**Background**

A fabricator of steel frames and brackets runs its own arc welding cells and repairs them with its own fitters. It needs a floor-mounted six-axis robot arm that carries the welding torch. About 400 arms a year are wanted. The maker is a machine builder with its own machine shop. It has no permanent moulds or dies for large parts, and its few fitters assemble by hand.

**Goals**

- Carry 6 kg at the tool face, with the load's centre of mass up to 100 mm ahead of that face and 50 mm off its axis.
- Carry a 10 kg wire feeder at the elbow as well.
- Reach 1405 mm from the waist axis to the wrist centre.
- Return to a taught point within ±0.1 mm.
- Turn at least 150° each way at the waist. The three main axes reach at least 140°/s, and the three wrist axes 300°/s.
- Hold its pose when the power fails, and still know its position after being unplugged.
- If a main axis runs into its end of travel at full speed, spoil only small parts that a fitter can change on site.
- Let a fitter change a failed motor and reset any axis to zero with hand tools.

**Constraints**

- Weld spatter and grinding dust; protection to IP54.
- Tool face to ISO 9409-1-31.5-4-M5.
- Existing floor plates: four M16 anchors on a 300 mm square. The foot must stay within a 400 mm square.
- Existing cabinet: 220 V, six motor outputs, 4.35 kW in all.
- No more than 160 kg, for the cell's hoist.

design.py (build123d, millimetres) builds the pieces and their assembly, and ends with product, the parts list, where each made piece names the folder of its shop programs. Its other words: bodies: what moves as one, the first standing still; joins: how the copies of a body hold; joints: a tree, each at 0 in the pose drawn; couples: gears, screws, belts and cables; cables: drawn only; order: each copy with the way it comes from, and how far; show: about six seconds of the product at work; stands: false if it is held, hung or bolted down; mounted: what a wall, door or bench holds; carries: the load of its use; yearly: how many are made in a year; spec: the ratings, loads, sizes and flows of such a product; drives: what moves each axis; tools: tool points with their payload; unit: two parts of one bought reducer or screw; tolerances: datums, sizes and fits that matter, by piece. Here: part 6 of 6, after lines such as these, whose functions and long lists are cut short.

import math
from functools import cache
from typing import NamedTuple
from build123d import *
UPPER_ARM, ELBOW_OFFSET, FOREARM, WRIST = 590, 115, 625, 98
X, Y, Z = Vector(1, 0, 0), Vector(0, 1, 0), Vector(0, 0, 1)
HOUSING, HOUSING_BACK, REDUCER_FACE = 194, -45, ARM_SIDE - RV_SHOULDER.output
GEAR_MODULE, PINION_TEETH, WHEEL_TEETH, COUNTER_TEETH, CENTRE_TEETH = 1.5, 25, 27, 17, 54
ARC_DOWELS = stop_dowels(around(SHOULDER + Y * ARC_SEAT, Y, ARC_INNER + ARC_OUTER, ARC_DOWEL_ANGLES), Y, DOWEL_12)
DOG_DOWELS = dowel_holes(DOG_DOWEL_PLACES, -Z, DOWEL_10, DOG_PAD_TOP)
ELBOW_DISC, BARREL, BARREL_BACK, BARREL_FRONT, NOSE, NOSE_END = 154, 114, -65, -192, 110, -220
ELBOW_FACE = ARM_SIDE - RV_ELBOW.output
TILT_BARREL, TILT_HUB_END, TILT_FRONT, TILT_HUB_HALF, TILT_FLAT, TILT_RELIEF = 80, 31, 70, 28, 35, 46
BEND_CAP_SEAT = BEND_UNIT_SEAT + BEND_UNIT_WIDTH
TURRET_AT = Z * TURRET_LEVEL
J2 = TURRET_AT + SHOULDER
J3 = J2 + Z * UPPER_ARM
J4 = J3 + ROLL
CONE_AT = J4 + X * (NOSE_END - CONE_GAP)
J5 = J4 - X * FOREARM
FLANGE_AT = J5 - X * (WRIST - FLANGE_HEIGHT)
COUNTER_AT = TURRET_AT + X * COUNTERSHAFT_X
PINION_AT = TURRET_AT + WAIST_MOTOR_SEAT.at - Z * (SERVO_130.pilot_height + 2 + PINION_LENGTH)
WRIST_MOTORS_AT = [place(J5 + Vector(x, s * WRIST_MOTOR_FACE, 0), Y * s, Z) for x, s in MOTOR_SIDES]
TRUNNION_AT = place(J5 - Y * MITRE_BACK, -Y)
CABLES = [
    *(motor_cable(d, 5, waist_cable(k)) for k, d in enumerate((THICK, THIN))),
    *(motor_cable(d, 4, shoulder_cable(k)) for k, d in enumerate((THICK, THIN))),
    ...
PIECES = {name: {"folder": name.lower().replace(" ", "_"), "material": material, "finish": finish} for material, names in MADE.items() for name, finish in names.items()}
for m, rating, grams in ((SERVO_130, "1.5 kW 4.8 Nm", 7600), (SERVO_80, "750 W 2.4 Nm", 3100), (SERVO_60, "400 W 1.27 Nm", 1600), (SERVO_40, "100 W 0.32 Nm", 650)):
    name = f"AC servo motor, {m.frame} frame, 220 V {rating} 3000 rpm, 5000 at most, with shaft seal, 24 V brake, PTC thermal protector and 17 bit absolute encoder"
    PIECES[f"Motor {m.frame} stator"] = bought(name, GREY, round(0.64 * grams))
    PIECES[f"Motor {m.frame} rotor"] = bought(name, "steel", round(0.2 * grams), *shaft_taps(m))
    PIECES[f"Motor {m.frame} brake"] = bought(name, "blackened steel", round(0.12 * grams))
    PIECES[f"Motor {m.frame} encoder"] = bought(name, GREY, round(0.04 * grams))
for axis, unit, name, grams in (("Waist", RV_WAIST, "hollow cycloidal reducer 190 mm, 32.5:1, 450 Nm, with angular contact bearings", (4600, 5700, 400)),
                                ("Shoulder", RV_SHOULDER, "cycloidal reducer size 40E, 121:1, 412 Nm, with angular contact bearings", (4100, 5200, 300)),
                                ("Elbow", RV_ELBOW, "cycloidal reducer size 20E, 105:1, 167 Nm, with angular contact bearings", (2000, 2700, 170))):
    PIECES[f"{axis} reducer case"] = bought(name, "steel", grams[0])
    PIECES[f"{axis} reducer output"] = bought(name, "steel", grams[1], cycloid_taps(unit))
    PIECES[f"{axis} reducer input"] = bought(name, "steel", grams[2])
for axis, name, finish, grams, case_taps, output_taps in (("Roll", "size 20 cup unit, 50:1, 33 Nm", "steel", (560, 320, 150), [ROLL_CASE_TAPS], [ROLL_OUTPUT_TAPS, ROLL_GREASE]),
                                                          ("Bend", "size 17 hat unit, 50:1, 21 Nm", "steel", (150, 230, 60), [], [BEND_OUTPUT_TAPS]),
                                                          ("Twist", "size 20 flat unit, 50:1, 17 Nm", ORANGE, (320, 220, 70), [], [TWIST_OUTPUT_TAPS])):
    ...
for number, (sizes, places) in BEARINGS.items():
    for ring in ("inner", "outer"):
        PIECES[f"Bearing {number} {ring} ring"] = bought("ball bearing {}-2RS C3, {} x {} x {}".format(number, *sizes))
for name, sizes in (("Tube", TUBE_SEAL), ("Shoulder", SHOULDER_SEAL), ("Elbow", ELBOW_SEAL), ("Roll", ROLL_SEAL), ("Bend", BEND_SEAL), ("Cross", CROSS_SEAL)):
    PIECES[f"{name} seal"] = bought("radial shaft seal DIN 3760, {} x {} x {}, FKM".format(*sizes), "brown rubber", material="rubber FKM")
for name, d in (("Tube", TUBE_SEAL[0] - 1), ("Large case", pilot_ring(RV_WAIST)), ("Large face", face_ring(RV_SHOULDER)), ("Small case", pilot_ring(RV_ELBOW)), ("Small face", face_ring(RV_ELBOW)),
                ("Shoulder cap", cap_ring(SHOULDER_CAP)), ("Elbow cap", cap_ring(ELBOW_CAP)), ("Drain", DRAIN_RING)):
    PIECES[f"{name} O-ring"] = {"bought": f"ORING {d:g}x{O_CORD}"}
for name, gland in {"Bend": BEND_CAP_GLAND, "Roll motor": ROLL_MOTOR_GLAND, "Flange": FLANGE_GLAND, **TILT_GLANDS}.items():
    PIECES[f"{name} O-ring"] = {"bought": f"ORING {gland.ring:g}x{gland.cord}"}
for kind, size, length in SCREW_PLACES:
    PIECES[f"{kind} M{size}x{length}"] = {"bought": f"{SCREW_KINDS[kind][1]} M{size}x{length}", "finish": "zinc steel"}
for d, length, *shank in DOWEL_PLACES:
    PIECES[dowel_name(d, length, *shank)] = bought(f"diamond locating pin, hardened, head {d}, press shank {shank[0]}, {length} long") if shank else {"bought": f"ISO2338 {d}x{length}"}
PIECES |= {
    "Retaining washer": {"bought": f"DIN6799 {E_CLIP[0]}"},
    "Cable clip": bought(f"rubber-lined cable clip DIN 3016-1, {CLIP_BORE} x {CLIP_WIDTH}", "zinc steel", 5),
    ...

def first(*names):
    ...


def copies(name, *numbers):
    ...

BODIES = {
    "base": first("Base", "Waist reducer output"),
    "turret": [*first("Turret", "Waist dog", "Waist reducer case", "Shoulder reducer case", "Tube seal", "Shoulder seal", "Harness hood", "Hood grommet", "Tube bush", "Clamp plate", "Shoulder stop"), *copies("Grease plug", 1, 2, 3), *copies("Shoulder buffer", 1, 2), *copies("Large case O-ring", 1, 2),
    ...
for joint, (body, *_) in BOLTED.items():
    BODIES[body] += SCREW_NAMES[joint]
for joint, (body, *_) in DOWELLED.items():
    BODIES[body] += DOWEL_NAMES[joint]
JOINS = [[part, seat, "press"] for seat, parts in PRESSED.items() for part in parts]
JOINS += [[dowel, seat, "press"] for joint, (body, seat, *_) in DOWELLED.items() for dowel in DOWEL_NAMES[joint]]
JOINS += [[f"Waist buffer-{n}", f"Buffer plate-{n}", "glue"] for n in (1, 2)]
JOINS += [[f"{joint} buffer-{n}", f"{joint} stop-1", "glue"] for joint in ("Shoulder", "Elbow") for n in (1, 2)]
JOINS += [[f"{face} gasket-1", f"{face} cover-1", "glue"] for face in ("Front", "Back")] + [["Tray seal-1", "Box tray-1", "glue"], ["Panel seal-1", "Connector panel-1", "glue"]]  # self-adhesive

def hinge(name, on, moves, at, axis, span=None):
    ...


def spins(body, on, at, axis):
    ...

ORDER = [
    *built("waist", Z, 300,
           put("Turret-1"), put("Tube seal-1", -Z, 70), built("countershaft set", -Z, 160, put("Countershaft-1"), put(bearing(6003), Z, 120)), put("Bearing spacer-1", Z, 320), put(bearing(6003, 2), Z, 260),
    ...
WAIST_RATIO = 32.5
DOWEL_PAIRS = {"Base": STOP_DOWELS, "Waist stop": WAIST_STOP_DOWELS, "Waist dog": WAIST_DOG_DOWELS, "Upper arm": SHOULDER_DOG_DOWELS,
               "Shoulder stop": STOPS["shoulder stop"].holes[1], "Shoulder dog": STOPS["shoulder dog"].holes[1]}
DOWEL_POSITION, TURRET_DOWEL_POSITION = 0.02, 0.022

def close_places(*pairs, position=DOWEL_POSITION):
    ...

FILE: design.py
product = {
    "name": "Six-axis arc welding robot, 6 kg, 1405 mm",
    "yearly": 400,
    "pieces": PIECES,
    "bodies": BODIES,
    "joins": JOINS,
    "joints": [
        hinge("J1", "base", "turret", TURRET_AT, Z, [-165, 165]),
        hinge("J2", "turret", "upper arm", J2 + Y * REDUCER_FACE, -Y, [-90, 155]),
        hinge("J3", "upper arm", "elbow", J3 + Y * ELBOW_FACE, -Y, [-200, 70]),
        hinge("J4", "elbow", "forearm", CONE_AT, -X, [-170, 170]),
        hinge("J5", "forearm", "tilt", J5, -Y, [-120, 120]),
        hinge("J6", "tilt", "flange", FLANGE_AT, -X, [-360, 360]),
        spins("waist input", "turret", TURRET_AT, Z), spins("countershaft", "turret", COUNTER_AT, Z), spins("waist rotor", "turret", PINION_AT, Z),
        spins("shoulder rotor", "turret", J2, -Y), spins("elbow rotor", "elbow", J3, -Y), spins("roll rotor", "elbow", J4 + X * BARREL_BACK, -X),
        spins("bend input", "forearm", J5 + Y * BEND_CAP_SEAT, -Y), spins("bend rotor", "forearm", WRIST_MOTORS_AT[0].position, -Y),
        spins("twist input", "tilt", J5 - X * TILT_HUB_END, -X), spins("cross shaft", "tilt", TRUNNION_AT.position, -Y), spins("twist rotor", "forearm", WRIST_MOTORS_AT[1].position, -Y),
    ],

    "couples": [
        {"follows": "waist input", "drive": "J1", "ratio": -WAIST_RATIO, "between": first("Waist reducer input", "Waist reducer output"), "unit": True},
        {"follows": "countershaft", "drive": "waist input", "ratio": -CENTRE_TEETH / COUNTER_TEETH, "between": first("Countershaft", "Centre wheel")},
        {"follows": "waist rotor", "drive": "countershaft", "ratio": -WHEEL_TEETH / PINION_TEETH, "between": first("Waist pinion", "Counter wheel")},
        {"follows": "shoulder rotor", "drive": "J2", "ratio": 121, "between": first("Shoulder reducer input", "Shoulder reducer output"), "unit": True},
        {"follows": "elbow rotor", "drive": "J3", "ratio": -105, "between": first("Elbow reducer input", "Elbow reducer output"), "unit": True},
        {"follows": "roll rotor", "drive": "J4", "ratio": -50, "between": first("Roll wave generator", "Roll reducer output"), "unit": True},
        {"follows": "bend input", "drive": "J5", "ratio": 51, "between": first("Bend wave generator", "Bend reducer output"), "unit": True},
        {"follows": "bend rotor", "drive": "bend input", "between": first("Small pulley", "Large pulley"), "belt": "Bend belt-1"},
        {"follows": "twist input", "drive": "J6", "ratio": -50, "between": first("Twist wave generator", "Twist reducer output"), "unit": True},
        {"follows": "cross shaft", "drive": "twist input", "ratio": -1, "between": copies("Mitre gear", 1, 2)},
        {"follows": "twist rotor", "drive": "cross shaft", "between": copies("Small pulley", 2, 3), "belt": "Twist belt-1"},  # J5 turns this belt too, and the controller takes that out; only J6 is listed
    ],
    "drives": [  # the lesser of the reducer's rating and the motor's torque through 81% (cycloidal) or 70% (strain wave); J2, J3, J5 and J6 reach full speed at 3230, 3150, 4340 and 4580 rpm
        {"joint": "J1", "by": ["Motor 130 stator-1", "Motor 130 rotor-1"], "rated": 420, "peak": 1100, "speed": 160, "brake": True},
        {"joint": "J2", "by": ["Motor 130 stator-2", "Motor 130 rotor-2"], "rated": 412, "peak": 1000, "speed": 160, "brake": True},
        {"joint": "J3", "by": first("Motor 80 stator", "Motor 80 rotor"), "rated": 165, "peak": 410, "speed": 180, "brake": True},
        {"joint": "J4", "by": first("Motor 60 stator", "Motor 60 rotor"), "rated": 33, "peak": 70, "speed": 340, "brake": True},
        {"joint": "J5", "by": ["Motor 40 stator-1", "Motor 40 rotor-1"], "rated": 17, "peak": 44, "speed": 340, "brake": True},
        {"joint": "J6", "by": ["Motor 40 stator-2", "Motor 40 rotor-2"], "rated": 11, "peak": 33, "speed": 550, "brake": True, "with": "J5"},
    ],
    "tools": [{"on": "Tool flange-1", "at": tuple(J5 - X * WRIST), "payload_kg": 6}],
    "cables": CABLES,
    "order": ORDER,
    "tolerances": {"Turret": close_places(DOG_DOWELS, ARC_DOWELS, position=TURRET_DOWEL_POSITION), **{name: close_places(pair) for name, pair in DOWEL_PAIRS.items()}},
    "show": [
        {"move": {"J1": -50, "J2": 35, "J3": 5, "J4": 35, "J5": 55, "J6": -60}, "seconds": 1.4},
        {"move": {"J1": 0, "J2": 18, "J3": 28, "J4": 0, "J5": 44, "J6": 30}, "seconds": 1.2, "steady": True},
        {"move": {"J1": 50, "J2": 35, "J3": 5, "J4": -35, "J5": 55, "J6": 120}, "seconds": 1.2, "steady": True},
        {"move": {"J1": 120, "J2": -25, "J3": -30, "J4": 140, "J5": -70, "J6": 310}, "seconds": 1.4},
        {"move": {"J1": 0, "J2": 0, "J3": 0, "J4": 0, "J5": 0, "J6": 0}, "seconds": 1.4},
    ],
    "stands": False,
    "mounted": ["Base-1"],
    "carries": [{"on": ["Tool flange-1"], "newtons": 60}, {"on": ["Elbow housing-1"], "newtons": 100}],  # the torch, and a wire feeder
    "spec": {"grams": 143000, "size": [1166, None, 1190], "volts": 220, "watts": 4350, "ip": 54,
             "mates": [["Tool flange-1", "PCD 31.5"], ["Base-1", "holes 300"]]},
}
